We need a multirotor farm drone that spreads granules. It's for contractors who put fertiliser and seed on small, wet or steep fields where a tractor can't go. It has to lift 50 kg of granules, and that includes urea at only 0.75 kg a litre. I want at least 100 kg of urea a minute when the operator asks for it, in a strip up to 6 m wide. With batteries but an empty hopper it should weigh 53 kg. On other days the same aircraft sprays. So its nozzles stay on board, and two people must be able to take the spreader off without tools in five minutes.

It rides in a pickup, so packed for the road it must fit 1.1 x 1.4 m and stand no higher than 0.85 m. In flight the rotors have to stay inside a 3.3 m square, because people take off from a trailer deck. It'll get hosed down every evening, and fertiliser dust eats everything. Power comes from two of the lithium modules our chargers already take: 13 cells, 48.1 V, 20 Ah, 120 A continuous each, about 112 x 180 x 277 mm over plug and button.

We'll build 4,000 a year. Parts and assembly should come in under $6,000, or the contractors won't buy. We have the usual machining, sheet-metal, tube and assembly shop, plus regular suppliers for castings, composites, mouldings, springs, gears, forgings, extrusions, rubber and circuit boards.

The designer's answer:

**What has to be lifted**

Payload sets everything. If I reach 53 kg empty, take-off is 103 kg. My running total for the layout below is about 59 kg with wire, so I size for 109 kg: 1,070 N, or 267 N a rotor. For gusts and hard pull-ups I design the structure for 440 N a rotor, 1.6 times the weight.

Six rotors could survive a motor failure. But in a ring inside 3.3 m, with 70 mm between tips, six can be only 1.08 m across, with 5.5 m² of disc. Four rotors of 1,397 mm give 6.1 m², need about 5 % less power, and save two motors, arms and controllers. I take four, but a dead motor then brings it down, and that hazard stays open. The flight controller must hold it to a mapped area cleared of people, the crew included; its margin has to be worked out. Would you accept four on those terms? The square would allow larger rotors, but every extra length of blade lengthens the arm and raises its root moment. Centres 1,470 mm apart across and 1,530 mm along leave 73 mm between the nearest tips.

I estimate 263 N at 1,960 rpm and 14.1 N m. At 109 kg that becomes 1,980 rpm and 14.3 N m, against the motor's rated 18. Full thrust at 2,550 rpm takes about 24 N m, within the 32 N m peak and for seconds only. It would draw 24 × 267 × 4 / (0.88 × 48.1) = 606 A; whether the packs' protection passes that has to be settled with their maker. The motor drives the rotor directly, on two sealed 6004 bearings.

**Arms that fold around a hopper**

Arms that fold up would need a latch that carries the lift: 440 N × 0.536 m = 236 N m, or 4 kN across a 58 mm joint. Arms that fold down would hit the ground, because the outer arm reaches 624 mm past its pin and the arm is only 590 mm up. So the pins stand upright and the arms swing flat beside the body, the front ones first. Packed, that makes about 945 x 1,250 mm.

The pin sits 35 mm from the tube's axis, which leaves the bore clear for cables. A knuckle on the outer tube swings into a half shell on the inner one. Two straps with one rubber pad close round it, and a lever draws them past centre. The pad should press with about 850 N, 72 mm from the pin, so it resists 61 N m. Tolerances could leave 430 N and 31 N m. A driven rotor's reaction presses the knuckle into the shell; only braking opens the joint, so the controllers must keep that below 31 N m, as the motor's peak is 32. Fork and knuckle are gravity die-cast in A356, then bored.

The tubes are 50.8 x 2 mm. At the root collar the moment is 440 × 0.737 = 324 N m, and the section modulus of 3,600 mm³ gives 90 MPa. Carbon tubes of the same wall would save 4 × 0.878 m × 307 mm² × 1.2 g/cm³ = 1.3 kg. That doesn't close the mass gap, and the cost aim decides for sawn and drilled 7075-T6.

Each inner tube sits in an extruded socket between two 3 mm decks. At the socket's mouth, 341 N m over 65 mm puts 5.2 kN into each deck. The decks are laser-cut 6061, and extruded beams close the sides into a bay for the busbars.

**Blades at 32,000 a year**

Pressed carbon blades are lighter and stiffer, but eight an aircraft weigh on the price. I mould them in PA6-GF30. The root is 14 mm thick and would freeze with voids, so the skin is moulded over a core. At 2,550 rpm a blade pulls 0.29 kg × 0.28 m × 267² = 5.8 kN, a mean of 14 MPa beside the 15 mm eye. I estimate a peak of 48 MPa against 110 for one short pull at 23 °C. Heat, creep and fatigue lower that, and still have to be worked out and tested. Each blade turns on an M8 bolt between forged clamps, so it folds for the road.

**Urea is bulky and doesn't flow by itself**

Fifty kilograms of urea fill 67 litres. A tall hopper would break the height limit, so mine is 1,060 mm wide and 278 mm deep and holds about 80 litres. At this size and volume, a closed shape with a sloped floor suits rotomoulded polyethylene. The price of the wide, flat shape is side slopes of only 23°, so the last granules depend on the rotors' shaking. What stays behind has to be weighed; if it's too much, the floor needs steeper inserts.

A gate over one spinner is the cheapest feeder, but its flow changes with the material. Screws meter by turns. One screw would need twice the displacement and would feed one side of the strip, so I use two, each with its own upright disc. A 70 mm flight at 52 mm pitch moves 3,608 mm² × 49 mm = 0.177 litres a turn. Two at 480 rpm, nine tenths full, give 153 litres or 115 kg of urea a minute. The gear motors are rated 5 N m; whether that breaks up caked fertiliser needs a test.

At 100 kg a minute each disc throws 0.83 kg/s. Its 1 N m motor can do that up to 1 / (0.83 × 0.086²) = 162 rad/s, about 1,550 rpm before friction.

**Spreader off, nozzles on**

Hopper, feeder, discs and legs form one module under a moulded ring. Bolts would be lighter but need tools. Two toggle latches rated 4,000 N each hold it, with safety catches, two locating pegs and one screwed plug. I estimate 735 N a latch at full thrust.

The spray rods hang under the rear motors and lie back along the arms when not in use. Their weight makes about 0.5 N m at the pivot; disc springs should give at least 1.6 N m of friction.

**Current, cables and water**

Laden hover takes 14.3 N m × 207 rad/s × 4 = 11.8 kW at the shafts, about 280 A at 88 % efficiency. The packs give 240 A continuously. They drop into the tail, behind the centre, opposite the hopper.

Each arm's two heavy wires and signal cable run inside the tubes, with 50 to 60 mm of slack at the fold. On the rear arms the spray hose runs with them. The speed controllers sit on the arms under finned die-cast lids, and every circuit board outside the bought units sits behind a gasket. The rotor motors' stators and magnet rings, all other motors, the sensors, toggle latches and connectors are bought.

**Tooling and assembly**

Four of each arm casting make 16,000 a year, which pays for die-casting dies. The large frames and covers are injection-moulded, with draft and rounded inside corners.

The lower deck is built up first with peg caps, sockets, beams and busbars, then the tail, upper deck and nose. Arms, motors and controllers follow. The module is built separately and latched on, then come covers, rotors and batteries. In service a rotor comes off with four screws, and its blades are changed on the bench; a disc unit comes off with one clip and one plug.

**Against the brief**

- 50 kg payload: missed. Thrust is enough on paper, but the current exceeds the packs' continuous rating until 11 to 18 kg has left, depending on what the spreader draws. A third module must be added: with its 7 kg or so, hover takes 280 × (116 / 109)^1.5 = 307 A and the spreader up to 23 A at its motors' rated torques, together 330 A of 360 A. The current on part-used packs has to be measured, and the module's place worked out.
- 50 kg of urea in the hopper: to be tested. It holds about 80 litres for 67, but the granules heap under the two fillers and may have to be levelled by hand. The screws aren't guarded yet: a fixed grid over the outlet must keep hands off them. It would lie only about 45 mm above the flights, where slots that stop a finger may choke the flow, so their width has to be worked out and tested.
- 100 kg a minute: to be tested; 115 kg worked out.
- 6 m strip: to be tested. Full rate and full disc speed don't go together.
- 53 kg empty: missed, about 59 kg, and 66 kg with the third module. I know no cheap cure: would you accept 66 kg?
- Packed size: met with two modules, about 945 x 1,250 mm and 736 mm high to the blade bolts' tips. Whether the third stays inside your limits depends on its place.
- 3.3 m square: met, 2,867 x 2,927 mm.
- Spreader off without tools: met, but the legs leave with it, so the platform has to go straight onto the sprayer's module or a stand. Neither is drawn yet, so spraying isn't shown; the five minutes are to be tested.
- Nozzles stay on board: met.
- Existing battery modules: missed in number. Two are fitted, but 50 kg of payload takes three: would you accept a third? Whether your chargers take them in their cases, 139 x 189 x 317 mm, has to be checked.
- Hosing and fertiliser: to be tested. The locating pegs' two holes would open into the busbar bay from below, so a closed moulded cap is bonded over each. The rotor motors draw dust and wet through their windings, which need a coating proved against both; the zinc-plated hinge pins and bushes, the rotor shafts' circlips and the spray rods' disc springs must become stainless.
- $6,000: not costed, which must be done before release. Aluminium tubes and moulded blades serve it.
- 4,000 a year: the processes suit it.

Other weak spots are the nylon blades, which rest on sums until they've flown, the spread in pad force, and discs that clear the ground by only 39 mm. The force has to be measured over a batch of latches, and the legs must grow, for which the packed height leaves 114 mm. Before that first flight the blades must survive an overspeed run behind a guard.

The third module, the grid, the longer legs and the change to stainless parts aren't in the model that follows. These four, the flight limits, the blade run and the costing hold up its release.

design.py (build123d, millimetres) builds the pieces and their assembly, and ends with product, the parts list, where each made piece names the folder of its shop programs. Its other words: bodies: what moves as one, the first standing still; joins: how the copies of a body hold; joints: a tree, each at 0 in the pose drawn; stops: copies that meet at the end of a range; order: each copy with the way it comes from, and how far; show: about six seconds of the product at work; carries: the load of its use; yearly: how many are made in a year; spec: the ratings, loads, sizes and flows of such a product; drives: what moves each axis; tools: tool points with their payload; balances: it walks, flies, swims or balances; harnesses: wires and cables with their ends, holds and runs, cut to length. Part 1 of 5:

FILE: design.py
"""Farm quadcopter with folding arms and a twin-screw granule spreader. +x right, +y forward, z up."""
import functools
import math

from build123d import *


DRAFT = 1  # mouldings
CAST_DRAFT = 1.5  # die castings
COVE, THIN_COVE, RIB_COVE = 1.5, 1.2, 0.8  # inside corners of glass-filled mouldings: between 3 mm walls, between thinner ones, and at ribs
SHUT_OFF = 3  # lean of the faces on which a mould's halves close, degrees
CLEAR = {2.9: 3.2, 3: 3.4, 4: 4.5, 4.2: 4.6, 5: 5.5, 6: 6.6, 8: 8.2}  # clearance holes by screw
PILOT = {2.9: 2.3, 4.2: 3.3}  # holes for thread-forming screws
INSERT_D = 5  # M4 heat-set inserts

# Arms. An arm's own frame has its origin where the rotor axis meets the tube, x outward.
ROTOR_X, ROTOR_Y = 735, 765
ARM_ANGLE = 50
ARM_Z = 590
TUBE_D, TUBE_WALL = 50.8, 2
TUBE_BORE = 51  # bonded and clamped seats
ARM_ROOT = -870
SOCKET_L, SOCKET_W, SOCKET_H, SOCKET_R, SOCKET_WALL = 95, 76, 62, 4, 1.6
SOCKET_PORTS = [(sy * 23, sz * 25.5) for sy in (-1, 1) for sz in (-1, 1)]
SOCKET_BOLTS = [(x, sy * 30.5) for x in (12, 68) for sy in (-1, 1)]
COLLAR_L, COLLAR_D, COLLAR_FLANGE = 38, 59, 5
COLLAR_SCREWS, COLLAR_SCREW_Y, COLLAR_LUG = (13, 29), 34, 11
ROOT_DOG, DOG_HOLE = 36, 5.1  # two screws through decks and socket set the roll and depth of each arm

# Fold joint, about the station of its pin
FOLD_AT = {"rear": -536, "front": -509}
FOLD_RANGE = {"rear": 130, "front": 149}  # side by side, to 945 x 1250
PIN_Y, PIN_D = 35, 8
FORK_BACK, FORK_MOUTH, FORK_END, FORK_CHEEK = -84, -14, 88, 11
CHEEK_T, CHEEK_BACK, CHEEK_END, CHEEK_ROOT = 7.5, -62, 34, 22
FORK_R, KNUCKLE_R, SHELL_BORE = 34, 29, 58.25
KNUCKLE_START, KNUCKLE_END, KNUCKLE_LUG = 2, 92, 12
KNUCKLE_CHEEK, KNUCKLE_TOE = 10, 50  # the knuckle's two lugs run out into its sleeve, like the fork's cheeks
BUNG_T, BUNG_BORE, BUNG_AT, BUNG_HOSE, HOSE_D, SLIT = 10, 17, (ARM_ROOT + 2, -284), -16, 8, 0.3
TUBE_STOP, THROAT = 5, 43  # shoulder inside fork and knuckle
HINGE_CORE = TUBE_BORE - 2.2  # their seats as cast
BUSH_D, BUSH_L, BUSH_FLANGE = 10, 9.5, 15
LATCH_X, EAR_Z, EAR_R, EAR_T = 72, 47, 7, 7
LEVER_Y, LEVER_T, LEVER_TAB = 24, 6.4, (-55, 24)
HOOK_RAKE, HOOK_NOSE = 12, 8  # the hook shuts 0.5 past centre, and takes 70 N on the tab to open
STRAP_T, STRAP_BOW = 4.76, (32, 43)
PAD_SQUEEZE, PAD_ARC = 1, 110  # the latch's pad presses the knuckle into the shell with 850 N

# Motor mount and tip guard
MOUNT_Z, MOUNT_PLATE, MOUNT_BACK, MOUNT_END, MOUNT_W = 35, 4, -66, 50, 60
MOUNT_SCREWS = [(x, sy * 34.5) for x in (-54, 0, 41) for sy in (-1, 1)]
MOUNT_RIBS, MOUNT_THREAD = (-28, 24), 13
CLAMP_GAP, CLAMP_LUG, CLAMP_DEPTH, CLAMP_CHIN = 0.5, 5, 31, 48
TUBE_END, PEG_X, PEG_D = 36, -10, 6
MOTOR_FEET = [(sx * 22, sy * 39) for sx in (-1, 1) for sy in (-1, 1)]
GUARD_L, GUARD_W, GUARD_LOW, GUARD_TOP, GUARD_WALL = 38, 68, -53, 51, 4
GUARD_SCREWS = (20, -12)

# Rotor motor
BELL_D, BELL_LOW, BELL_TOP, HUB_TOP, HUB_D = 150, 20, 60, 66, 58
STATOR_D, STATOR_BORE, STATOR_LOW, STATOR_H, SLOTS, MAGNETS = 136, 96, 24, 27, 36, 42
RING_BORE, RING_TOP = 144, 54
SHAFT_D, SHAFT_BORE, SHAFT_HEAD, SHAFT_LOW = 20, 12, 26, 1.5
BEARING_D, BEARING_W, BEARING_Z = 42, 12, (8, 37)  # 6004, sealed, clearance C3
SLEEVE_T, CIRCLIP_T, CIRCLIP_GROOVE = 3, 1.2, 19  # DIN 471, 20 mm
HUB_SCREWS = [(sx * 17, sy * 13) for sx in (-1, 1) for sy in (-1, 1)]
COVER_SCREW_R, COVER_H = 65, 5
DRAIN_W, DRAIN_H = 8, 3  # two notches in the base's skirt let out the water that comes down the hollow shaft

# Rotor
ROTOR_D, BLADE_PITCH = 1397, 533  # lifts 107 kg at 1960 rpm and 14.1 N m; the structure is sized for 440 N a rotor at 2550 rpm
BLADE_RISE = 24  # the blade cones upward, so that its pull takes most of the lift's bending off the neck
BLADE_PIVOT, ROOT_R, ROOT_END, ROOT_T, ROOT_BORE = 50, 22, 30, 14, 15  # the eye's edge bears 28 MPa in a laden hover and 48 MPa at 2550 rpm
WASHER_D, RUBBER_T, ACETAL_T, CLAMP_T = 35, 1.5, 2, 5
RUBBER_SQUEEZE = 0.2  # the bush is this much short for each rubber washer, which gives the blade its friction
BLADE_STACK = ROOT_T + 2 * (RUBBER_T - RUBBER_SQUEEZE + ACETAL_T)
BLADE_ROWS = [(76, 40, 12.5, 0), (105, 38, 12, 7), (145, 54, 10.5, 17), (190, 80, 8.5, 21), (235, 88, 7.5, None), (285, 85, 6.8, None), (345, 78, 6.1, None),
              (405, 70.5, 5.5, None), (465, 63, 4.9, None), (525, 56, 4.3, None), (580, 49.5, 3.7, None), (630, 43, 3.2, None), (670, 37, 2.8, None),
              (ROTOR_D / 2, 32, 2.5, None)]  # radius, chord, thickness, angle (None: by the pitch)
CORE_ROWS, CORE_ROOT_T, CORE_INSET, CORE_PIP = BLADE_ROWS[:9], 5.2, 3, 3  # the skin is moulded over a core, so that the thick half of the blade freezes without voids
BLADE_GATE = (7, 3.2)  # at the heel, so that the melt joins on the unloaded side of the eye

# Speed controller on top of the tube; x from its middle
ESC_X, ESC_BACK, ESC_FRONT, ESC_W = -152, -80, 72, 74
ESC_FLOOR, ESC_SEAM, ESC_DECK, ESC_ROOF, ESC_FINS, TERMINAL_TOP = 26, 33, 38, 50.5, 56, 55
ESC_BLOCK, ESC_SPLIT = 1.5, 32  # the capacitors stand inboard of the first, the terminals outboard of the second
ESC_EAR_Y, ESC_EAR_T = 41, 3
ESC_SCREWS = [(x, sy * ESC_EAR_Y) for x in (-70, -24, 22) for sy in (-1, 1)]
TERMINAL_SCREWS = [(54, sy * ESC_EAR_Y) for sy in (-1, 1)]
ESC_BANDS, BAND_SCREW_Y = (-67, 40), 30.5
ESC_INLET, INLET_D = -60, 30
PHASE_X, PHASE_PITCH, PHASE_LEAD_D = 41, 17, 7.8
SHEET_T, SHEET_PRESSED = 1, 0.8  # silicone gaskets
SPONGE_T, SPONGE_PRESSED = 2, 1.4  # closed-cell gaskets
BOARD_T = 1.6

# Stowed spray rods under the rear arms
ROD_PIVOT, ROD_D, ROD_WALL = (-34, 10, -63), 31.75, 1.6
ROD_SEAT, ROD_GRIP = ROD_D + 0.1, 30  # bored for bonding
ROD_FROM, ROD_TO, NOZZLE_TO, ATOMISER_D = 24, 165, 248, 72  # from the pivot
ROD_TONGUE, HANGER_T, HOSE_PORT = 9, 3.5, (-3, -4)
HORN = [(8, 16), (4, 44), (-22, 74), (-52, 84), (-62, 68)]

# Centre frame
DECK_T = 3.04  # each deck bears 5 kN between socket and beam at full thrust
FRAME_LOW, FRAME_TOP = ARM_Z - SOCKET_H / 2, ARM_Z + SOCKET_H / 2
TOP_HIGH = FRAME_LOW - DECK_T  # where platform and module meet
FRAME_X, FRAME_Y = 204, 111  # outer faces of the beams
BEAM_W, BEAM_BAR, BEAM_WEB, CROSS_L, SIDE_L = 12, 11, 2.5, 314, 143
SOCKET_SEAL_T = 4  # the beams' ends press it to 2.5
BEAM_ROWS = [s * (SOCKET_H - BEAM_BAR) / 2 for s in (-1, 1)]
CROSS_DECK_X, CROSS_FACE_X, SIDE_DECK_X, DECK_SCREW_IN = (-150, -95, -45, 45, 95, 150), (-112, -28, 28, 112), (-64, 0, 64), 7
BEAM_PORT, AERIAL_PORT, AERIAL_PORT_Z, LIP_ROOM = 30, 14, -7, 4  # cable ways, and what a grommet's lip adds to them
HATCH, BAY_COVER, BAY_END_SCREWS = (240, 170), (296, 194, 20), [(sx * 156, sy * 40) for sx in (-1, 1) for sy in (-1, 1)]
BAY_SIDE_SCREWS = [(sx * 70, sy * (FRAME_Y - DECK_SCREW_IN)) for sx in (-1, 1) for sy in (-1, 1)]  # keep the cover's long sides on the gasket
BAY_COVER_SCREWS = BAY_END_SCREWS + BAY_SIDE_SCREWS
PAYLOAD_PORT, PAYLOAD_THREAD, HOSE_TAILS = (0, -88), 16, [(s * 104, -92) for s in (-1, 1)]
BUS_Y, BUS_Z, BUS_T = {"plus": -22, "minus": 22}, {"plus": 569, "minus": 583}, 6.35
BUS_L, BUS_W = 196, 19.05
BUS_TERMINALS, BUS_FIXINGS = (-86, -58, -30, 0, 30, 58, 86), (-15, 15)
CARRIER_SCREWS = [(sx * 80, y) for sx in (-1, 1) for y in (0, 70)]
HUB_BOARD, HUB_AT, HUB_HOLES = (130, 46), (0, 73, 569), [(sx * 60, sy * 18) for sx in (-1, 1) for sy in (-1, 1)]

# Tail and batteries; a battery's own frame stands under the middle of its case
TAIL_X, TAIL_Y, TAIL_LOW, TAIL_TOP, TAIL_WALL = 146, -318, 548, 630, 3
TAIL_LUGS, LOOP_X, LOOP_Y = (-100, -22, 22, 100), 52, -310
PACK_X, PACK_Y, PACK_W, PACK_L, PACK_H = 70, -212, 139, 189, 317
CASE_W, CASE_L, CASE_H, CASE_T, CASE_BEND, CASE_FLOOR = 114, 170, 245, 1.21, 3, 3
PACK_Z, HEAD_Y, HEAD_TOP, HEAD_LIP = TAIL_TOP - CASE_H, 5.5, 280, 6
CASE_VENTS = [(x, z) for x, first in ((-33, 78), (-15, 42), (15, 42), (33, 78)) for z in range(first, 230, 18)]
CASE_SCREWS = [(20, 45), (20, 220)]
FLOOR_VENTS = [(sx * x, sy * y, turn) for x, y, turn in ((13, 66, 90), (30, 58, 90), (44, 50, 90), (13, 26, 0), (30, 24, 90)) for sx in (-1, 1) for sy in (-1, 1)]
FOOT_IN = 12
FOOT_SCREWS = [(sx * (CASE_W / 2 - FOOT_IN), sy * (CASE_L / 2 - FOOT_IN)) for sx, sy in ((1, 1), (-1, 1), (-1, -1), (1, -1))]
HEAD_SCREWS, HANDLE_Y, BUTTON_AT = [(sx * 46, sy * 68) for sx in (-1, 1) for sy in (-1, 1)], 58, (36, -30)
SOCKET_SCREW_X, LATCH_SCREW_X, LATCH_ROOT = 23, 12, 558
BOOT_PORT = BEAM_PORT + 0.6  # the socket's boot passes the tail's wall and seals in the beam

# Nose
NOSE_END, NOSE_BACK_X, NOSE_FRONT_X, NOSE_WALL, NOSE_COVER_H = 348, 128, 88, 2.5, 48
NOSE_COVER_SCREWS = [(sx * x, y) for sx in (-1, 1) for x, y in ((126, 170), (101, 315))]
RADAR_D, RADAR_L, RADAR_SCREWS = 90, 230, [(sx * 50, ARM_Z + sz * 16) for sx in (-1, 1) for sz in (-1, 1)]
FC_AT, FC_W, FC_L, FC_SEAM, FC_TOP, FC_FINS = (0, 245, 569), 96, 130, 7, 19, 29
FC_SCREWS, FC_EARS = [(sx * 41, sy * 58) for sx in (-1, 1) for sy in (-1, 1)], [(sx * 57, sy * 35) for sx in (-1, 1) for sy in (-1, 1)]
FC_PORT_Y, FC_CEILING, FC_MOUTH, FC_EAR_T, AERIAL_H = 52, FC_TOP - 1.8, FC_TOP + 4, 3, 102
DAMPER_D, DAMPER_NECK, DAMPER_T = 13, 8, 3.5
FC_FLOOR, FC_VENT, FC_VENT_D, MEMBRANE_D, MEMBRANE_T = 1.6, (16, 45), 4, 10.2, 0.3  # the vent looks down on a closed part of the nose's floor

# Hopper
HOPPER_X, HOPPER_TOP, HOPPER_SIDE_LOW, HOPPER_LOW, HOPPER_R, HOPPER_WALL = 530, 478, 330, 200, 30, 4
HOPPER_REAR, HOPPER_NOTCH, HOPPER_FRONT, FRONT_KNEE = -118, -80, 264, 280
FLOOR_X, FLOOR_REAR, FLOOR_FRONT, REAR_KNEE = 222, 66, 238, 322
SIDE_SLOPE = math.degrees(math.atan2(HOPPER_SIDE_LOW - HOPPER_LOW, HOPPER_X - FLOOR_X))
REAR_SLOPE = math.degrees(math.atan2(REAR_KNEE - HOPPER_LOW, FLOOR_REAR - HOPPER_NOTCH))
FILLER_X, FILLER_Y, FILLER = 398, 71, (160, 268, 28)
NECK_RIM, NECK_H, LID_GASKET_T = 14.5, 4, 10  # the neck stands inside the lid's skirt and keeps the roof's water out
OUTLET = (-208, 208, 96, 196, 10)  # reaches the side slopes, down which the rotors' shaking moves the last granules
PLATE_AT, PLATE_SIZE, PLATE_SCREW_X = (410, 420), (76, 40), 31
LEVEL_AT, LEVEL_SCREW_X, LEVEL_PORT_Z = (-19, 130), 24, 490  # on the roof, over the outlet
BOX_AT, BOX_W, BOX_H, BOX_SEAT, BOX_RIM, BOX_TOP, BOX_WALL = (6, 378), 108, 76, 9.6, 28, 35, 2.4
BOX_SCREWS, BOX_EARS = [(sx * (BOX_W / 2 + 4), sy * 26) for sx in (-1, 1) for sy in (-1, 1)], [(s * 63, 0) for s in (-1, 1)]
BOX_BOARD, BOX_FIXINGS, BOX_PORT_Z = (98, 66), [(sx * 44, sy * 28) for sx in (-1, 1) for sy in (-1, 1)], 17
BOX_OUTLETS, BOX_INLETS, BAR_Z, BAR_PORTS, BAR_SCREW_X = (-28, -6, 16), (30, LEVEL_AT[0] - BOX_AT[0]), 262, (-40, 0, 40), 20

# Module frame and legs
TOP_X, TOP_REAR, TOP_FRONT, TOP_WALL, TOP_LOW = 190, -76, 262, 2.8, HOPPER_TOP + 1
TOP_SCREWS = [(sx * 168, y) for sx in (-1, 1) for y in (-30, 90, 210)]
GUIDE_PINS = [(s * 170, 5) for s in (-1, 1)]
TOGGLE_Y, TOGGLE_BOSS, TOGGLE_WALL, KEEPER_Z = 50, 57, 3.5, 567  # each of the module's two toggles bears 420 N in a laden hover and 735 N at full thrust
TOGGLE_REACH, TOGGLE_T, TOGGLE_SCREWS = 30, 2, [(x, s * 16) for x in (-24, -46) for s in (-1, 1)]  # toggle latch 95 x 45
KEEPER_W, KEEPER_T, KEEPER_SCREWS, NUT_PLATE_T = 30, 3, (17, 29), 4.76  # 90 MPa in the keeper's hook at full thrust
LEG_D, LEG_WALL, LEG_BEND, LEG_TOP, LEG_RAIL, FOOT_X = 28.575, 1.6, 58, 512, (272, 194), 324
LEG_PATH = [(TOP_X + LEG_D / 2, -5, LEG_TOP), (TOP_X + LEG_D / 2, -172, LEG_TOP), (FOOT_X, -284, LEG_D / 2), (FOOT_X, -100, LEG_D / 2), (LEG_RAIL[0], -92, LEG_RAIL[1]),
            (LEG_RAIL[0], 198, LEG_RAIL[1]), (FOOT_X, 280, LEG_D / 2), (FOOT_X, 476, LEG_D / 2), (194, TOP_FRONT + LEG_D / 2, LEG_TOP), (50, TOP_FRONT + LEG_D / 2, LEG_TOP)]
LEG_BOLTS = (14, 54)  # from each end of the tube
SADDLE_Y, SADDLE_L, SADDLE_BOLTS = 100, 104, (-22, 22)
CLIP_SCREWS, CLIP_REACH, CATCH_SCREWS = (-11, -36), 25, (14, 26)  # toggle latch 75 x 25

# Feeder and discs
SCREW_X, SCREW_Z, TROUGH_R, FEEDER_WALL = 110, 120, 37, 3
FEEDER_REAR, FEEDER_FRONT, FEEDER_X, FEEDER_TOP = 92, 200, 205, HOPPER_LOW - 1
FEEDER_FLANGE = (OUTLET[0] - 10, OUTLET[1] + 10, 80, 216, 6)
FEEDER_SCREWS = [(x, y) for x in (-175, 0, 175) for y in (86, 208)]
FEEDER_CLIP = (104, 170)  # y and z of its pivot
FLIGHT_D, FLIGHT_PITCH, FLIGHT_T, FLIGHT_HUB, FLIGHTS, FLIGHT_FROM = 70, 52, 3, 17.5, 7, 3
HEX, JOURNAL_D, SCREW_REAR, SCREW_FRONT = 9.525, 8, -12, 206
GEARMOTOR_D, GEARMOTOR_L, GEARMOTOR_PCD = 62, 62, 51
DRIVE_H, DRIVE_SEAM, DRIVE_END = 90, 234, 287
DRIVE_SCREWS = [(SCREW_Z + sz * 33, sx * 55) for sx in (-1, 1) for sz in (-1, 1)]
DISC_X, DISC_Z, DISC_D, DISC_Y, VANES = 130, 125, 172, -62, 6
HOOD_R, HOOD_FRONT, HOOD_REAR, HOOD_WALL = 103, -10, -70, 3
BRIDGE_SCREWS = [polar(HOOD_R - 6.5, a) for a in (-90, -30, 30, 90)]  # (z, x) from the disc's axis
DISC_MOTOR_D, DISC_MOTOR_CAP, DISC_MOTOR_L, DISC_MOTOR_PCD = 66, 78, 40, 48

# Plugs and pads on the boards, and their pins
ESC_PADS, ESC_PLUG = [(ESC_INLET - 3.5, s * 6.2) for s in (1, -1)], (ESC_INLET + 7, 0)
HUB_PADS, HUB_PAD_HOLE, HUB_PAYLOAD, HUB_FUSE, HUB_FC = [(6, -17), (-6, -17)], 3.5, (27.5, 5), (14, -16), (30, 17)  # payload plug and fuse by their first pins
HUB_ARMS, HUB_BATTERIES = [(56, 6), (-56, 6), (-49, -18), (49, -18)], [(34, -18), (-34, -18)]
FC_SOCKETS = {"Link": (12, 14, [(-26, -FC_PORT_Y)]), "Sensor": (8, 11, [(-22, FC_PORT_Y)]),
              "Aerial": (6.35, 8, [(-6, -FC_PORT_Y), (10, -FC_PORT_Y), (26, -FC_PORT_Y), (26, FC_PORT_Y)])}  # thread, nut's flats, places
ARM_PINS = ["THROTTLE", "CAN1_H", "CAN1_L", "GND"]
THROTTLES = [f"THROTTLE{k}" for k in (1, 2, 3, 4)]
AUX_PINS = ["+48V_AUX", "AUX_PWM", "GND"]
BATTERY_PINS = ["CAN2_H", "CAN2_L", "GND"]
FC_PINS = ["+24V", "+24V_NOSE", "CAN1_H", "CAN1_L", "CAN2_H", "CAN2_L", *THROTTLES, "GND", "GND"]
SENSOR_PINS = ["+24V_NOSE", "+24V_NOSE", "CAN2_H", "CAN2_L", "VIDEO_H", "VIDEO_L", "GND", "GND"]
PAYLOAD_PINS = ["+48V_PAY", "GND", "CAN2_H", "+48V_PAY", "GND", "CAN2_L"]
LEVEL_PINS = ["+5V", "LEVEL", "GND"]
OUTLET_RAILS = ["+48V_LEFT", "+48V_FEED", "+48V_RIGHT"]
LINK_D, COAX_D, PAYLOAD_D, FEED_D, DISC_LEAD_D, LEVEL_D = 6, 2.5, 9.6, 7.4, 5.6, 3.4


def rect(w, h, r=0, at=(0, 0), turn=0):
    with BuildSketch() as sketch:
        with Locations(at):
            RectangleRounded(w, h, r, rotation=turn) if r else Rectangle(w, h, rotation=turn)
    return sketch.face()


def span(x0, x1, y0, y1, r=0):
    return rect(abs(x1 - x0), abs(y1 - y0), r, ((x0 + x1) / 2, (y0 + y1) / 2))


def disc(d, at=(0, 0)):
    with BuildSketch() as sketch:
        with Locations(at):
            Circle(d / 2)
    return sketch.face()


def slot(length, width, at=(0, 0), turn=0):
    with BuildSketch() as sketch:
        with Locations(at):
            SlotOverall(length, width, rotation=turn)
    return sketch.face()


def bar(a, b, width):
    """A slot with its ends about two points."""
    return slot(math.dist(a, b) + width, width, ((a[0] + b[0]) / 2, (a[1] + b[1]) / 2), math.degrees(math.atan2(b[1] - a[1], b[0] - a[0])))


def outline(points, r=0):
    """A polygon whose corners are rounded by r, or by a point's third number."""
    area = sum(a[0] * b[1] - a[1] * b[0] for a, b in zip(points, points[1:] + points[:1]))
    with BuildSketch() as sketch:
        Polygon(*[p[:2] for p in (points if area > 0 else points[::-1])], align=None)
        for p in points:
            if radius := (p[2] if len(p) > 2 else r):
                fillet(sketch.vertices().sort_by_distance((p[0], p[1], 0))[0], radius)
    return sketch.face()


def both_sides(points):
    """The right half of an outline, and its mirror image."""
    return points + [(-p[0], *p[1:]) for p in points[::-1]]


def polar(r, angle, at=(0, 0)):
    return (at[0] + r * math.cos(math.radians(angle)), at[1] + r * math.sin(math.radians(angle)))


def ring_of(r, count, start=0, at=(0, 0)):
    return [polar(r, start + 360 * k / count, at) for k in range(count)]


def prism(face, z0, z1, draft=0, plane=Plane.XY):
    """The face at z0 drawn to z1, narrowing by the draft on its way."""
    solid = Solid.extrude_taper(face, (0, 0, abs(z1 - z0)), draft) if draft else Solid.extrude(face, (0, 0, abs(z1 - z0)))
    if z1 < z0:
        solid = solid.mirror(Plane.XY)
    return solid.moved(plane.location * Location((0, 0, z0)))


def pad(face, z0, z1, draft=0, plane=Plane.XY):
    add(prism(face, z0, z1, draft, plane))


def pocket(face, z0, z1, draft=0, plane=Plane.XY):
    add(prism(face, z0, z1, draft, plane), mode=Mode.SUBTRACT)


def pads(faces, z0, z1, draft=0, plane=Plane.XY):
    add([prism(face, z0, z1, draft, plane) for face in faces])


def pockets(faces, z0, z1, draft=0, plane=Plane.XY):
    add([prism(face, z0, z1, draft, plane) for face in faces], mode=Mode.SUBTRACT)


def posts(d, places, z0, z1, draft=0, plane=Plane.XY):
    pads([disc(d, at) for at in places], z0, z1, draft, plane)


def holes(d, places, z0, z1, draft=0, plane=Plane.XY):
    pockets([disc(d, at) for at in places], z0, z1, draft, plane)


def pilots(screw, places, z0, z1, plane=Plane.XY):
    """Cored holes for thread-forming screws, to size half way down."""
    holes(PILOT[screw] + lean(abs(z1 - z0), 0.6), places, z0, z1, 0.6, plane)


def turned(profile, mode=Mode.ADD, plane=Plane.XY):
    """A profile of (radius, height) revolved about the plane's normal."""
    add(Solid.revolve(outline(profile).moved(Plane.XZ.location), 360, Axis.Z).moved(plane.location), mode=mode)


def drilled(jig):
    """Holes made after forming: (mouth, direction, diameter, depth, "tap", "fine tap", "ream", "blind" or "")."""
    add([Solid.make_cylinder(d / 2, depth, Plane(at, z_dir=along)) for at, along, d, depth, _ in jig], mode=Mode.SUBTRACT)


def inside_corners(builder, where=lambda at: True):
    """The edges along which two faces meet in a sharp inside corner; where picks among them by their middles."""
    sides = {}
    for face in builder.faces():
        for edge in face.edges():
            if edge.length > 0.01:
                sides.setdefault(edge, []).append(face.normal_at(edge @ 0.5))
    return [edge for edge, normals in sides.items() if normals[0].cross(normals[-1]).dot(edge % 0.5) < -0.2 and where(edge @ 0.5)]


def level(a, b):
    return abs(a - b) < 0.001


def lean(height, draft=DRAFT):
    return height * math.tan(math.radians(draft))


UP, DOWN, RIGHT, LEFT, AHEAD, ASTERN = (0, 0, 1), (0, 0, -1), (1, 0, 0), (-1, 0, 0), (0, 1, 0), (0, -1, 0)
ALONG_X = Plane.YZ  # sketches in (y, z), heights in x
ALONG_Y = Plane.ZX  # sketches in (z, x), heights in y


# ---------------------------------------------------------------- arms

def socket_section():
    with BuildSketch() as section:
        RectangleRounded(SOCKET_W, SOCKET_H, SOCKET_R)
        RectangleRounded(SOCKET_W - 2 * SOCKET_WALL, SOCKET_H - 2 * SOCKET_WALL, SOCKET_R - SOCKET_WALL, mode=Mode.SUBTRACT)
        Circle(TUBE_BORE / 2 + SOCKET_WALL)
        Rectangle(11, SOCKET_H)
        for y, z in SOCKET_PORTS:
            with Locations((y, z)):
                Circle(4.5)
            with Locations((0.85 * y, 0.85 * z)):
                Rectangle(8, 2.4, rotation=math.degrees(math.atan2(z, y)))
        Circle(TUBE_BORE / 2, mode=Mode.SUBTRACT)
    return section.face()


SOCKET_DOGS = [((ROOT_DOG, 0, s * SOCKET_H / 2), (0, 0, -s), 5, 7, "tap") for s in (1, -1)]
SOCKET_JIG = [((SOCKET_L, y, z), LEFT, 5, 17, "tap") for y, z in SOCKET_PORTS] + [((x, y, SOCKET_H / 2), DOWN, CLEAR[5], SOCKET_H, "") for x, y in SOCKET_BOLTS] + SOCKET_DOGS


def make_arm_socket():
    with BuildPart() as socket:
        pad(socket_section(), 0, SOCKET_L, plane=ALONG_X)
        drilled(SOCKET_JIG)
    return socket.part


COLLAR_JIG = [((x, COLLAR_SCREW_Y, COLLAR_LUG), DOWN, CLEAR[5], 2 * COLLAR_LUG, "") for x in COLLAR_SCREWS]
SLIT_WAIST = Plane(Pos(0, COLLAR_SCREW_Y + 6, 0) * Rot(0, 0, -20) * Rot(90, 0, 0))  # where the blades of the die's two halves meet
COLLAR_SLIT = [prism(span(-10, COLLAR_L + 10, -1.5, 1.5), 0, s * 20, -3, SLIT_WAIST) for s in (1, -1)]


def make_root_collar(raw=False):
    """Slit clamp collar on the socket's mouth; the flange screws beside the slit go in after it is drawn shut."""
    with BuildPart() as collar:
        pad(rect(SOCKET_W, SOCKET_H, SOCKET_R), 0, COLLAR_FLANGE, CAST_DRAFT, ALONG_X)
        pad(disc(COLLAR_D), 0, COLLAR_L, 1, ALONG_X)
        pad(span(20, COLLAR_SCREW_Y + 8, -COLLAR_LUG, COLLAR_LUG, 2), 0, COLLAR_L - 1, 0.6, ALONG_X)
        if raw:
            pocket(disc(TUBE_BORE - 0.5), 0, COLLAR_L, 1, ALONG_X)
        else:
            pocket(disc(TUBE_BORE), 0, COLLAR_L, 0, ALONG_X)
            drilled(COLLAR_JIG)
        add(COLLAR_SLIT, mode=Mode.SUBTRACT)
        holes(CLEAR[5] + 0.3, SOCKET_PORTS, COLLAR_FLANGE, 0, 2, ALONG_X)
    return collar.part


def inner_tube_span(end):
    return ARM_ROOT + 2, FOLD_AT[end] + FORK_MOUTH - TUBE_STOP


def outer_tube_span(end):
    return FOLD_AT[end] + KNUCKLE_START + TUBE_STOP, TUBE_END


FORK_DOG, KNUCKLE_DOG, DOG_Y = -62, 46, 32  # screws that pin the bonded tubes


def inner_tube_jig(end):
    return [hole for s in (-1, 1) for hole in (((FOLD_AT[end] + FORK_DOG, s * TUBE_D / 2, 0), (0, -s, 0), DOG_HOLE, 3, ""), ((ARM_ROOT + ROOT_DOG, 0, s * TUBE_D / 2), (0, 0, -s), DOG_HOLE, 3, ""))]


def outer_tube_jig(end):
    return [((FOLD_AT[end] + KNUCKLE_DOG, s * TUBE_D / 2, 0), (0, -s, 0), DOG_HOLE, 3, "") for s in (-1, 1)] + [
        ((PEG_X, 0, TUBE_D / 2), DOWN, PEG_D + 0.3, 3, ""), ((ESC_X + ESC_INLET, 0, TUBE_D / 2), DOWN, INLET_D, 9, "")] + [((HOSE_PORT[0], 0, -TUBE_D / 2), UP, 20, 5, "")] * (end == "rear")


def arm_tube(ends, jig):
    with BuildPart() as tube:
        pad(disc(TUBE_D), *ends, plane=ALONG_X)
        pocket(disc(TUBE_D - 2 * TUBE_WALL), *ends, plane=ALONG_X)
        drilled(jig)
    return tube.part


def make_rear_inner_tube():
    return arm_tube(inner_tube_span("rear"), inner_tube_jig("rear"))


def make_front_inner_tube():
    return arm_tube(inner_tube_span("front"), inner_tube_jig("front"))


def make_rear_outer_tube():
    return arm_tube(outer_tube_span("rear"), outer_tube_jig("rear"))


def make_front_outer_tube():
    return arm_tube(outer_tube_span("front"), outer_tube_jig("front"))


def make_cable_bung():
    """Opens at its slit to go round the finished harness, and is pushed into the tube with it; the small hole takes the spray hose, or drains the tube."""
    with BuildPart() as bung:
        pad(disc(TUBE_D - 2 * TUBE_WALL + 0.6), 0, BUNG_T)
        pockets([disc(BUNG_BORE), disc(HOSE_D, (0, BUNG_HOSE))], 0, BUNG_T)
        pocket(span(-SLIT / 2, SLIT / 2, 0, TUBE_D), 0, BUNG_T)
    return bung.part


BUSH_SEAT = KNUCKLE_R - lean(PIN_Y - BUSH_FLANGE / 2, 0.6)
CHEEK_IN = KNUCKLE_R + 1  # at the pin
CHEEK_OUT = CHEEK_IN + CHEEK_T
FORK_JIG = ([((0, PIN_Y, CHEEK_OUT + 0.2), DOWN, PIN_D, 2 * CHEEK_OUT + 0.4, "ream"), ((FORK_DOG, DOG_Y, 0), ASTERN, 5, 9, "tap")]
            + [((LATCH_X + EAR_T / 2, 0, s * EAR_Z), LEFT, 5.2, EAR_T, "") for s in (-1, 1)])


def cheek_section(x, half):
    """The block that the cheeks are cut from, at a station."""
    return outline([(-half, 0), (lean(46) - half, 46), (half - lean(46), 46), (half, 0), (half - 8, -14), (8 - half, -14)]).outer_wire().moved(Plane.ZY.offset(-x).location)


def make_hinge_fork(raw=False):
    """Sleeve, two cheeks for the pin, and the half shell that the knuckle swings into. Alike above and below, so it serves both hands."""
    with BuildPart() as fork:
        turned([(0, FORK_BACK), (KNUCKLE_R, FORK_BACK), (KNUCKLE_R, FORK_MOUTH - 20), (FORK_R, FORK_MOUTH), (FORK_R, FORK_END), (0, FORK_END)], plane=ALONG_X)
        full = CHEEK_OUT + lean(PIN_Y)
        cheeks = Solid.make_loft([cheek_section(*at) for at in ((CHEEK_BACK, KNUCKLE_R + 0.5), (FORK_MOUTH - 6, full), (FORK_CHEEK, full), (CHEEK_END, FORK_R + 0.5))], ruled=True)
        plan = outline([(CHEEK_BACK + 4, -15), (CHEEK_BACK + 1, 0), (CHEEK_BACK + 2, 6), (-6, PIN_Y + 10, 10), (FORK_CHEEK - 1, PIN_Y + 10, 10), (FORK_CHEEK, 16, 12), (CHEEK_END - 1, 0), (CHEEK_END - 4, -15)])
        pocket(span(FORK_MOUTH + 2, FORK_END + 5, 0, 60), -50, 50)
        gap = outline([(CHEEK_ROOT, lean(PIN_Y - CHEEK_ROOT, 0.6) - CHEEK_IN, 2), (50, -CHEEK_IN - lean(15, 0.6)), (50, CHEEK_IN + lean(15, 0.6)), (CHEEK_ROOT, CHEEK_IN - lean(PIN_Y - CHEEK_ROOT, 0.6), 2)])
        add((cheeks & prism(plan, -50, 50)) - prism(gap, FORK_BACK, FORK_END, plane=ALONG_X))
        pad(disc(12, (0, FORK_DOG)), 24, DOG_Y, 3, ALONG_Y)
        # the latch's flange and its two ears
        blade = prism(span(-60, 60, LATCH_X - EAR_T / 2, LATCH_X + EAR_T / 2), 0, -50, 1, ALONG_Y) + prism(span(-60, 60, LATCH_X - EAR_T / 2, LATCH_X + EAR_T / 2), 0, 20, 1, ALONG_Y)
        for face in (span(3 - EAR_R, EAR_R, -EAR_Z, EAR_Z), disc(2 * EAR_R, (0, EAR_Z)), disc(2 * EAR_R, (0, -EAR_Z))):
            add(blade & prism(face, LATCH_X - 9, LATCH_X + 9, plane=ALONG_X))
        add(blade & prism(disc(2 * FORK_R + 6) & span(-50, 0, -50, 50), LATCH_X - 9, LATCH_X + 9, plane=ALONG_X))
        room = prism(disc(SHELL_BORE), FORK_MOUTH - 2, FORK_END + 1, plane=ALONG_X) + prism(
            outline([(0, -SHELL_BORE / 2), (20, lean(15, 0.6) - CHEEK_IN), (50, -CHEEK_IN - lean(15, 0.6)), (50, CHEEK_IN + lean(15, 0.6)), (20, CHEEK_IN - lean(15, 0.6)), (0, SHELL_BORE / 2)]),
            FORK_MOUTH - 2, FORK_END + 1, plane=ALONG_X)
        add(room & prism(outline([(FORK_MOUTH + 1, -40), (FORK_MOUTH - 1, 60), (100, 60), (100, -40)]), -50, 50), mode=Mode.SUBTRACT)
        pocket(outline([(FORK_END, -2.8), (FORK_END - lean(40, 0.55), -40), (100, -40), (100, -2.8)]), -50, 50)
        if raw:
            pocket(disc(HINGE_CORE), FORK_BACK, FORK_MOUTH - TUBE_STOP, 1, ALONG_X)
        else:
            pocket(disc(TUBE_BORE), FORK_BACK, FORK_MOUTH - TUBE_STOP, 0, ALONG_X)
            drilled(FORK_JIG)
        pocket(disc(THROAT), FORK_MOUTH - TUBE_STOP, FORK_MOUTH + 3, 3, ALONG_X)
    return fork.part


KNUCKLE_JIG = [((0, PIN_Y, KNUCKLE_R), DOWN, BUSH_D, 2 * KNUCKLE_R, "ream"), ((KNUCKLE_DOG, DOG_Y, 0), ASTERN, 5, 9, "tap")]


def make_hinge_knuckle(raw=False):
    with BuildPart() as knuckle:
        pad(disc(2 * KNUCKLE_R), KNUCKLE_START, KNUCKLE_END, 0, ALONG_X)
        chamfer(knuckle.edges().sort_by(Axis.X)[-1], 1)
        tip = PIN_Y + KNUCKLE_LUG
        plan = outline([(KNUCKLE_START, 1), (KNUCKLE_TOE, 1), (6, tip, KNUCKLE_LUG), (-KNUCKLE_LUG, tip, KNUCKLE_LUG - 0.5), (-KNUCKLE_LUG, PIN_Y - 5, KNUCKLE_LUG), (KNUCKLE_START, 4)])
        for s in (-1, 1):
            add(prism(plan, -50, 50) & prism(span(s * (KNUCKLE_R - KNUCKLE_CHEEK), s * KNUCKLE_R, -60, 60), 0, 50, 0.6, ALONG_Y))
        pad(disc(12, (0, KNUCKLE_DOG)), 24, DOG_Y, 3, ALONG_Y)
        if raw:
            pocket(disc(HINGE_CORE), KNUCKLE_END, KNUCKLE_START + TUBE_STOP, 0.7, ALONG_X)
        else:
            pocket(disc(TUBE_BORE), KNUCKLE_END, KNUCKLE_START + TUBE_STOP, 0, ALONG_X)
            drilled(KNUCKLE_JIG)
        pocket(disc(THROAT), KNUCKLE_START + TUBE_STOP, KNUCKLE_START - 1, 3, ALONG_X)
    return knuckle.part


PIN_GRIP = 2 * CHEEK_OUT + 0.4
PIN_PROFILE = [(0, 3), (6, 3), (6.5, 2.5), (6.5, 0), (3.97, 0), (3.97, -PIN_GRIP), (3.5, -PIN_GRIP), (3.5, -PIN_GRIP - 1), (3.97, -PIN_GRIP - 1),
               (3.97, -PIN_GRIP - 3), (3.4, -PIN_GRIP - 3.6), (0, -PIN_GRIP - 3.6)]  # groove for DIN 6799, size 7


def make_hinge_pin():
    with BuildPart() as pin:
        turned(PIN_PROFILE)
    return pin.part


def strap_section():
    """In the arm's (y, z): a bow round the knuckle from the lower ear to the lever's pivot."""
    with BuildSketch() as section:
        Circle(STRAP_BOW[1])
        with Locations((53, 0)):
            Rectangle(100, 100, mode=Mode.INTERSECT)
        for eye, root in (((0, -EAR_Z), (17, -30)), ((LEVER_Y, EAR_Z), (LEVER_Y, 18))):
            with Locations(((eye[0] + root[0]) / 2, (eye[1] + root[1]) / 2)):
                SlotCenterToCenter(math.dist(eye, root), 16, rotation=math.degrees(math.atan2(eye[1] - root[1], eye[0] - root[0])))
        with Locations((LEVER_Y - 18, 30)):
            Rectangle(20, 40, mode=Mode.SUBTRACT)
        with Locations((-9, 0)):
            Rectangle(20, 2 * FORK_R + 2, mode=Mode.SUBTRACT)
        Circle(STRAP_BOW[0], mode=Mode.SUBTRACT)
        with Locations((0, -EAR_Z), (LEVER_Y, EAR_Z)):
            Circle(2.6, mode=Mode.SUBTRACT)
    return section.face()


def make_latch_strap():
    with BuildPart() as strap:
        pad(strap_section(), 0, STRAP_T)
    return strap.part


STRAP_IN = EAR_T / 2 + 0.1
STRAP_OUT = STRAP_IN + STRAP_T


def make_latch_pad():
    """Bonded inside both straps. Its squeeze takes up the play of shell, pivots and hook, and holds the hook past centre."""
    face, back = KNUCKLE_R - PAD_SQUEEZE, STRAP_BOW[0]
    half = [(face, STRAP_OUT), (back, STRAP_OUT), (back, STRAP_IN), (back + 2, STRAP_IN)]
    with BuildPart() as cushion:
        turned(half + [(r, -z) for r, z in half[::-1]])
        add(prism(outline([(0, 0), polar(60, -PAD_ARC / 2), polar(60, PAD_ARC / 2)]), -STRAP_OUT, STRAP_OUT), mode=Mode.INTERSECT)
    return cushion.part


LEVER_JIG = [((LEVER_Y, EAR_Z, LEVER_T / 2), DOWN, 5.2, LEVER_T, "")]


def make_latch_lever(raw=False):
    """Its round nose draws the straps tight over the fork's upper ear, and its raked face then holds it shut."""
    touch = polar(EAR_R + 0.02, 180 + HOOK_RAKE, (0, EAR_Z))
    nose, throat = ((touch[0] + lean(touch[1] - z, HOOK_RAKE), z) for z in (EAR_Z - HOOK_NOSE, EAR_Z + EAR_R + 0.1))
    shape = outline([(LEVER_Y + 7, EAR_Z - 7, 6), (LEVER_Y + 7, EAR_Z + 18, 12), (-20, EAR_Z + 18, 20), (LEVER_TAB[0] - 3, LEVER_TAB[1] + 5), (LEVER_TAB[0] + 4, LEVER_TAB[1] - 4),
                     (-24, nose[1], 10), (*nose, 2), (*throat, 4), (LEVER_Y - 8, throat[1], 4), (LEVER_Y - 7, EAR_Z - 7, 6)], 1)
    with BuildPart() as lever:
        for s in (-1, 1):
            pad(shape, 0, s * LEVER_T / 2, 2)
            pad(disc(22, LEVER_TAB), 0, s * 10, 2)
            pad(slot(13, 6, (LEVER_Y + 9.5, EAR_Z)), 0, s * LEVER_T / 2, 2)
            pad(disc(5.3, (LEVER_Y + 13, EAR_Z)), 0, s * 8, 2)  # the heel stops against the straps
        for s in (-1, 1):
            pocket(disc(15, LEVER_TAB), s * 10, s * 1.5, 3)
        if not raw:
            drilled(LEVER_JIG)
    return lever.part


def mount_plan():
    return span(MOUNT_BACK, MOUNT_END, -MOUNT_W / 2, MOUNT_W / 2, 8)


def cradle_rooms(inset):
    """The pockets between the ribs that cradle the tube."""
    walls = [MOUNT_BACK + inset - 1, *MOUNT_RIBS, MOUNT_END - inset - 1]
    return [span(a + 1.2, b - 1.2, inset - MOUNT_W / 2, MOUNT_W / 2 - inset, 4) for a, b in zip(walls, walls[1:])]


def guard_boss(foot, top):
    return prism(span(MOUNT_END - 9, MOUNT_END + 5, -4.6, 4.6), foot, top, 1)


MOUNT_JIG = [((x, y, CLAMP_GAP), UP, 5, MOUNT_THREAD + 1, "tap") for x, y in MOUNT_SCREWS] + [((MOUNT_END, 0, GUARD_SCREWS[0]), LEFT, PILOT[4.2], 10, "")]


def make_motor_mount(raw=False):
    under, columns = MOUNT_Z - MOUNT_PLATE, [slot(18.4, 11.5, (x, y * 0.9), 90) for x, y in MOUNT_SCREWS]
    with BuildPart() as mount:
        pad(mount_plan(), under, CLAMP_GAP, 1)
        pads(columns, under, CLAMP_GAP, 1)
        pad(mount_plan(), under, MOUNT_Z, 3)
        pads(columns, under, MOUNT_Z, 3)
        pads([slot(2 * 39 + 18, 18, (x, 0), 90) for x in (-22, 22)], under, MOUNT_Z, 3)
        add([prism(room, CLAMP_GAP, under + 1, CAST_DRAFT) - guard_boss(under + 2, GUARD_SCREWS[0] - 5) for room in cradle_rooms(2.4)], mode=Mode.SUBTRACT)
        pocket(disc(TUBE_D), MOUNT_BACK - 1, TUBE_END + 1, 0, ALONG_X)
        pad(disc(PEG_D + 0.4, (PEG_X, 0)), under + 1, TUBE_D / 2 - 3, 2)  # clocks the mount on the tube
        holes(CLEAR[5] + 0.3, MOTOR_FEET, MOUNT_Z, under, 2)
        holes(7.5, MOUNT_SCREWS, MOUNT_Z, MOUNT_THREAD, 2)
        holes(3.9, MOUNT_SCREWS, CLAMP_GAP, MOUNT_THREAD, 2)
        if not raw:
            drilled(MOUNT_JIG)
    return mount.part


HANGER_BOSSES = [(x, s * 17) for x in (-56, 6) for s in (-1, 1)]
CLAMP_JIG = [((MOUNT_END, 0, GUARD_SCREWS[1]), LEFT, PILOT[4.2], 10, "")] + [((x, y, -CLAMP_DEPTH), UP, PILOT[4.2], 7, "") for x, y in HANGER_BOSSES]


def make_motor_clamp(raw=False):
    """The lower half of the mount, with a chin that backs the tip guard."""
    def below(lift):
        return prism(outline([(-80, lift - CLAMP_DEPTH), (14 + lift / 3, lift - CLAMP_DEPTH, 10), (42 + lift / 3, lift - CLAMP_CHIN, 6), (60, lift - CLAMP_CHIN), (60, -70), (-80, -70)]), -50, 50, plane=Plane.XZ)
    with BuildPart() as clamp:
        pad(span(MOUNT_BACK + 0.3, MOUNT_END, 0.3 - MOUNT_W / 2, MOUNT_W / 2 - 0.3, 7.7), -CLAMP_GAP, -CLAMP_CHIN - 1, 1)
        add(below(0), mode=Mode.SUBTRACT)
        pads([slot(19, 12, (x, y * 0.9), 90) for x, y in MOUNT_SCREWS], -CLAMP_GAP, -CLAMP_GAP - CLAMP_LUG, 3)
        add([prism(room, -CLAMP_GAP, -CLAMP_CHIN, CAST_DRAFT) - below(2.2) - guard_boss(-CLAMP_CHIN, GUARD_SCREWS[1] + 5) for room in cradle_rooms(2.2)], mode=Mode.SUBTRACT)
        posts(9, HANGER_BOSSES, 2 - CLAMP_DEPTH, 6.5 - CLAMP_DEPTH, 3)
        pocket(disc(TUBE_D), MOUNT_BACK - 1, TUBE_END + 1, 0, ALONG_X)
        pocket(rect(26, 16, 3, (-7, 0)), -CLAMP_DEPTH, -CLAMP_DEPTH + 3, 3)  # drain and hose window
        holes(CLEAR[5] + 0.4, MOUNT_SCREWS, -CLAMP_GAP - CLAMP_LUG, -CLAMP_GAP, 2)
        if not raw:
            drilled(CLAMP_JIG)
    return clamp.part


def guard_plan(inset=0):
    half, back, nose = GUARD_W / 2 - inset, MOUNT_END + inset, MOUNT_END + GUARD_L - inset
    return outline([(back, -half, 2), (back + 15 - inset, -half), (nose, inset / 2 - 16), (nose, 16 - inset / 2), (back + 15 - inset, half), (back, half, 2)], 8 - inset)


def make_tip_guard():
    with BuildPart() as guard:
        pad(guard_plan(), GUARD_LOW, GUARD_TOP)
        add(prism(outline(both_sides([(22, GUARD_LOW - 0.5), (GUARD_W / 2 + 1, GUARD_LOW + 24), (GUARD_W / 2 + 1, GUARD_TOP + 1)])), 0, 100, plane=ALONG_X), mode=Mode.INTERSECT)
        add(prism(guard_plan(GUARD_WALL), GUARD_TOP, GUARD_LOW + GUARD_WALL, 0.5)
            & prism(outline(both_sides([(17.5, GUARD_LOW), (GUARD_W / 2 - 3, GUARD_LOW + 25), (GUARD_W / 2, GUARD_TOP + 1)])), 0, 100, plane=ALONG_X), mode=Mode.SUBTRACT)
        pocket(rect(12, 24, 3, (MOUNT_END + 15, 0)), GUARD_LOW, GUARD_LOW + GUARD_WALL + 1)
        pocket(slot(56, 9, turn=90), MOUNT_END + GUARD_L - 8, MOUNT_END + GUARD_L, 0, ALONG_X)
        holes(CLEAR[4.2], [(0, z) for z in GUARD_SCREWS], MOUNT_END, MOUNT_END + 8, 0, ALONG_X)
    return guard.part


# ---------------------------------------------------------------- rotor motor

BASE_WEB = STATOR_LOW - 3
BASE_TOP = BEARING_Z[1] + BEARING_W
BASE_WAIST, BASE_FLANGE = BEARING_D - 5, STATOR_BORE + 7
BEARING_SEAT = BEARING_D - 0.01  # M7 in aluminium
BASE_JIG = [((x, y, 0), UP, 5, 14, "tap") for x, y in MOTOR_FEET]

def make_motor_base(raw=False):
    stock = 0.4 * raw
    with BuildPart() as base:
        pad(disc(BASE_FLANGE + 2.5 * stock), BASE_WEB, STATOR_LOW, 3 * raw)
        pad(disc(BEARING_D + 7), BASE_WEB, 0, CAST_DRAFT)
        posts(11.5, MOTOR_FEET, BASE_WEB, 0, CAST_DRAFT)
        pads([rect(86, 3.6, turn=math.degrees(math.atan2(y, x))) for x, y in MOTOR_FEET[:2]], BASE_WEB, 0, CAST_DRAFT)
        seat = STATOR_LOW + STATOR_H - 3
        turned([(0, STATOR_LOW), (STATOR_BORE / 2 + 2 * stock, STATOR_LOW), (STATOR_BORE / 2 + stock, seat - 0.6), (STATOR_BORE / 2 + stock - 0.6, seat), (0, seat)])
        pocket(disc(STATOR_BORE - 4), seat, STATOR_LOW, CAST_DRAFT)
        pad(disc(BEARING_D + 7), STATOR_LOW, BASE_TOP, CAST_DRAFT)
        pads([rect(STATOR_BORE - 3, 3, turn=a) for a in (0, 60, 120)], STATOR_LOW, seat - 8, CAST_DRAFT)
        holes(17, ring_of(35, 6, 30), STATOR_LOW, BASE_WEB, 3)
        holes(4, MOTOR_FEET, 0, BASE_WEB - 2, CAST_DRAFT)
        pocket(rect(BEARING_D + 10, DRAIN_W), 0, DRAIN_H, SHUT_OFF)
        low, high, r = BEARING_Z[0] + BEARING_W - stock, BEARING_Z[1] + stock, BEARING_SEAT / 2
        if raw:
            turned([(0, 0), (r - stock, 0), (r - 1, low), (BASE_WAIST / 2, low), (BASE_WAIST / 2 - 0.1, BASE_WEB), (BASE_WAIST / 2 + 0.5, high), (r - 0.9, high), (r - stock, BASE_TOP), (0, BASE_TOP)], Mode.SUBTRACT)
        else:
            turned([(0, 0), (r + 0.5, 0), (r, 0.5), (r, low), (BASE_WAIST / 2 + 0.75, low), (BASE_WAIST / 2 + 0.75, high), (r, high), (r, BASE_TOP - 0.5), (r + 0.5, BASE_TOP), (0, BASE_TOP)], Mode.SUBTRACT)
            drilled(BASE_JIG)
    return base.part


LEAD_X, LEAD_Z = -62, 11.5  # where the phase leads leave the stator, 4.5 clear of the magnet ring


def make_stator():
    with BuildPart() as stator:
        with BuildSketch(Plane.XY.offset(STATOR_LOW)):
            Circle(STATOR_D / 2)
            with PolarLocations(STATOR_D / 2 - 7, SLOTS, 180 / SLOTS):
                Rectangle(15, 2, mode=Mode.SUBTRACT)
            Circle(STATOR_BORE / 2 + 0.03, mode=Mode.SUBTRACT)
        extrude(amount=STATOR_H)
        with BuildSketch(Plane.XY.offset(STATOR_LOW - 4)):  # coils
            with PolarLocations(STATOR_D / 2 - 8.5, SLOTS):
                Rectangle(11, 8.6)
        extrude(amount=STATOR_H + 8)
        pad(span(LEAD_X, LEAD_X + 8, -PHASE_PITCH - 6, PHASE_PITCH + 6, 2), LEAD_Z - 5, STATOR_LOW - 3.5)
    return stator.part


def make_magnet_ring():
    with BuildPart() as ring:
        pad(disc(BELL_D), BELL_LOW, RING_TOP)
        pocket(disc(RING_BORE + 0.06), BELL_LOW, RING_TOP)
        with BuildSketch(Plane.XY.offset(STATOR_LOW - 1)):
            with PolarLocations(STATOR_D / 2 + 2.6, MAGNETS):
                Rectangle(4, 8.5)
        extrude(amount=STATOR_H)
    return ring.part


BELL_WEB = BELL_TOP - 3
SPIGOT_LOW = RING_TOP - 3.5
BELL_JIG = [((x, y, HUB_TOP), DOWN, 6, 16, "tap") for x, y in HUB_SCREWS] + [((x, y, BELL_TOP), DOWN, 3, 4, "tap") for x, y in ring_of(COVER_SCREW_R, 4, 45)]


def make_motor_bell(raw=False):
    stock = 0.5 * raw
    rim = RING_BORE / 2
    with BuildPart() as bell:
        turned([(0, BASE_TOP - stock), (SHAFT_HEAD / 2, BASE_TOP - stock), (SHAFT_HEAD / 2 + 2, BELL_WEB, 1.5), (rim - 3.5, BELL_WEB, 1), (rim - 3, SPIGOT_LOW), (rim + stock * 0.7, SPIGOT_LOW), (rim + stock, RING_TOP),
                (BELL_D / 2, RING_TOP), (BELL_D / 2 - 0.3, BELL_TOP, 1.5), (HUB_D / 2, BELL_TOP, 1), (HUB_D / 2 - 0.5, HUB_TOP), (0, HUB_TOP)])
        posts(12, HUB_SCREWS, BELL_WEB, HUB_TOP - 14, 3)
        holes(4.8, HUB_SCREWS, HUB_TOP, HUB_TOP - 14, 2)
        pockets([slot(13, 8, polar(20.5, a), a + 90) for a in (0, 90, 180, 270)], HUB_TOP, BELL_TOP - 0.5, 3)
        pockets([slot(22, 11, polar(46, a), a) for a in range(15, 360, 30)], BELL_TOP, BELL_WEB, 3)
        if raw:
            pocket(disc(SHAFT_D - 0.8), HUB_TOP, BELL_WEB, 2)
            pocket(disc(SHAFT_D - 0.8), BASE_TOP - stock, BELL_WEB, 2)
        else:
            pocket(disc(SHAFT_D), HUB_TOP, BASE_TOP)
            drilled(BELL_JIG)
    return bell.part


GROOVE_TOP = BEARING_Z[0] - SLEEVE_T
SHAFT_TOP, SHAFT_PRESS, SHAFT_SEAT = HUB_TOP + 3, SHAFT_D + 0.05, SHAFT_D + 0.01  # k5 under the bearings


def make_motor_shaft():
    r = SHAFT_SEAT / 2
    with BuildPart() as shaft:
        turned([(SHAFT_BORE / 2, SHAFT_LOW), (r - 0.5, SHAFT_LOW), (r, SHAFT_LOW + 0.5), (r, GROOVE_TOP - 1.3), (CIRCLIP_GROOVE / 2, GROOVE_TOP - 1.3), (CIRCLIP_GROOVE / 2, GROOVE_TOP), (r, GROOVE_TOP),
                (r, BASE_TOP + 1), (SHAFT_PRESS / 2, BASE_TOP + 2), (SHAFT_PRESS / 2, HUB_TOP), (SHAFT_HEAD / 2, HUB_TOP), (SHAFT_HEAD / 2, SHAFT_TOP - 0.5), (SHAFT_HEAD / 2 - 0.5, SHAFT_TOP), (SHAFT_BORE / 2, SHAFT_TOP)])
    return shaft.part


def plain_ring(bore, outside, thick):
    with BuildPart() as ring:
        with BuildSketch():
            Circle(outside / 2)
            Circle(bore / 2, mode=Mode.SUBTRACT)
        extrude(amount=thick)
    return ring.part


SLEEVE = (SHAFT_D + 0.1, 25, SLEEVE_T)
SPACER = (*SLEEVE[:2], BEARING_Z[1] - BEARING_Z[0] - BEARING_W)
BLADE_BUSH = (CLEAR[8], ROOT_BORE - 0.2, BLADE_STACK)


def make_shaft_sleeve():
    return plain_ring(*SLEEVE)


def make_bearing_spacer():
    """Between the inner rings: the shaft is pressed in against the lower ring, and no force goes through the balls."""
    return plain_ring(*SPACER)


def make_cooling_cover():
    """A shrouded fan on the bell, which draws air up through the windings."""
    with BuildPart() as cover:
        pad(disc(BELL_D - 4), COVER_H - 1.4, COVER_H, DRAFT)
        pads([rect(14, 1.4, at=polar(65, a), turn=a) for a in range(0, 360, 15) if a % 90 != 45], COVER_H - 1.4, 0, DRAFT)
        posts(7.5, ring_of(COVER_SCREW_R, 4, 45), COVER_H - 1.4, 0, DRAFT)
        pocket(disc(HUB_D + 4), 0, COVER_H)
        holes(17, ring_of(BLADE_PIVOT, 2), 0, COVER_H)
        holes(CLEAR[3], ring_of(COVER_SCREW_R, 4, 45), 0, COVER_H)
    return cover.part


# ---------------------------------------------------------------- rotor

CLAMP_H = CLAMP_T + BLADE_STACK / 2
CLAMP_BORE = SHAFT_HEAD + 0.1


def make_blade_clamp(raw=False):
    """Two of these, boss to boss, hold a pair of blades."""
    with BuildPart() as clamp:
        pad(outline([(BLADE_PIVOT + 18, -17, 16), (BLADE_PIVOT + 18, 17, 16), (0, 27, 60), (-BLADE_PIVOT - 18, 17, 16), (-BLADE_PIVOT - 18, -17, 16), (0, -27, 60)]), 0, CLAMP_T, 5)
        pad(rect(50, 42, 8), CLAMP_T, CLAMP_H + 0.6 * raw, 5)
        if raw:
            pocket(disc(SHAFT_HEAD - 2), CLAMP_H + 0.6, 3, 7)
        else:
            pocket(disc(CLAMP_BORE), 0, CLAMP_H)
            holes(CLEAR[6], HUB_SCREWS, 0, CLAMP_H)
            holes(CLEAR[8], ring_of(BLADE_PIVOT, 2), 0, CLAMP_T)
    return clamp.part


def aerofoil(radius, chord, thick, angle, hand, core=False):
    """Points round one section from the trailing edge over the nose and back; the nose looks to +y for hand 1. The core is the middle third of the thickness."""
    twist = math.atan2(BLADE_PITCH, 2 * math.pi * radius) if angle is None else math.radians(angle)
    camber = 0.035 * chord * min(1, (radius - BLADE_ROWS[0][0]) / 110)
    rise = BLADE_RISE * (radius - BLADE_ROWS[0][0]) / (ROTOR_D / 2 - BLADE_ROWS[0][0])
    nose, tail, thick = (0.08, 1 - 1.4 / thick, thick / 3) if core else (0, 1, thick)
    points = []
    for k in range(-8, 9):
        s = (1 - math.cos(math.pi * abs(k) / 9)) / (1 - math.cos(math.pi * 8 / 9))
        t, half = nose + s * (tail - nose), thick * 1.3 * math.sqrt(s) * (1 - s) + 0.5 * s
        u, v = chord * (0.45 - t), 4 * camber * t * (1 - t) - camber * 0.7 + math.copysign(half, k)
        points.append(Vector(radius - BLADE_PIVOT, hand * (u * math.cos(twist) - v * math.sin(twist)), rise + u * math.sin(twist) + v * math.cos(twist)))
    return points


def wing(hand, core=False):
    sections = [aerofoil(*row, hand, core) for row in (CORE_ROWS if core else BLADE_ROWS)]
    return Solid.make_loft([Wire([Edge.make_spline(p, parameters=list(range(len(p)))), Edge.make_line(p[-1], p[0])]) for p in sections])


def blade_form(hand, core=False):
    inset, thick = (CORE_INSET, CORE_ROOT_T) if core else (0, ROOT_T)
    r, end = ROOT_R - inset, ROOT_END - inset
    with BuildPart() as form:
        for s in (-1, 1):
            pad(outline([(-r, -r, r - 4), (end, -r, 2), (end, r, 2), (-r, r, r - 4)]), 0, s * thick / 2, 1.5)
        if core:
            rims = form.edges().group_by(Axis.Z)
            fillet(rims[0] + rims[-1], THIN_COVE)  # so that it leaves no notch in the skin
        add(wing(hand, core))
    return form.part


def core_pips(hand):
    """They stand on both halves of the skin's mould and keep the core in the middle."""
    middles = [(section[4] + section[-5]) / 2 for section in (aerofoil(*row, hand, True) for row in CORE_ROWS[3:])]
    return [prism(disc(CORE_PIP, (x - 4 * CORE_PIP, y)), z - ROOT_T / 2, z + ROOT_T / 2) for x, y, z in middles]


def core_gate_mark():
    w, h = (size + 0.4 for size in BLADE_GATE)
    return prism(rect(0.6, w, at=(CORE_INSET - ROOT_R + 0.2, 0)), -h / 2, h / 2)


def blade_core(hand):
    with BuildPart() as core:
        add(blade_form(hand, True))
        add([pip & wing(hand) for pip in core_pips(hand)])
        pocket(disc(ROOT_BORE), -ROOT_T, ROOT_T)
    return core.part


def blade(hand):
    with BuildPart() as part:
        add(blade_form(hand))
        pocket(disc(ROOT_BORE), -ROOT_T, ROOT_T)
        add(blade_form(hand, True), mode=Mode.SUBTRACT)
        add([*core_pips(hand), core_gate_mark()], mode=Mode.SUBTRACT)
    return part.part


def make_anticlockwise_blade_core():
    return blade_core(1)


def make_clockwise_blade_core():
    return blade_core(-1)


def make_anticlockwise_blade():
    return blade(1)


def make_clockwise_blade():
    return blade(-1)


def make_blade_bush():
    return plain_ring(*BLADE_BUSH)


def make_acetal_washer():
    return plain_ring(ROOT_BORE + 0.1, WASHER_D, ACETAL_T)


def make_rubber_washer():
    return plain_ring(ROOT_BORE, WASHER_D, RUBBER_T)


# ---------------------------------------------------------------- speed controller

AUX_PORTS, AUX_GROMMET = [(-34.5, s * 24) for s in (-1, 1)], (4.2, 7, 2)  # the atomiser's lead leaves by one of these, and the other is plugged
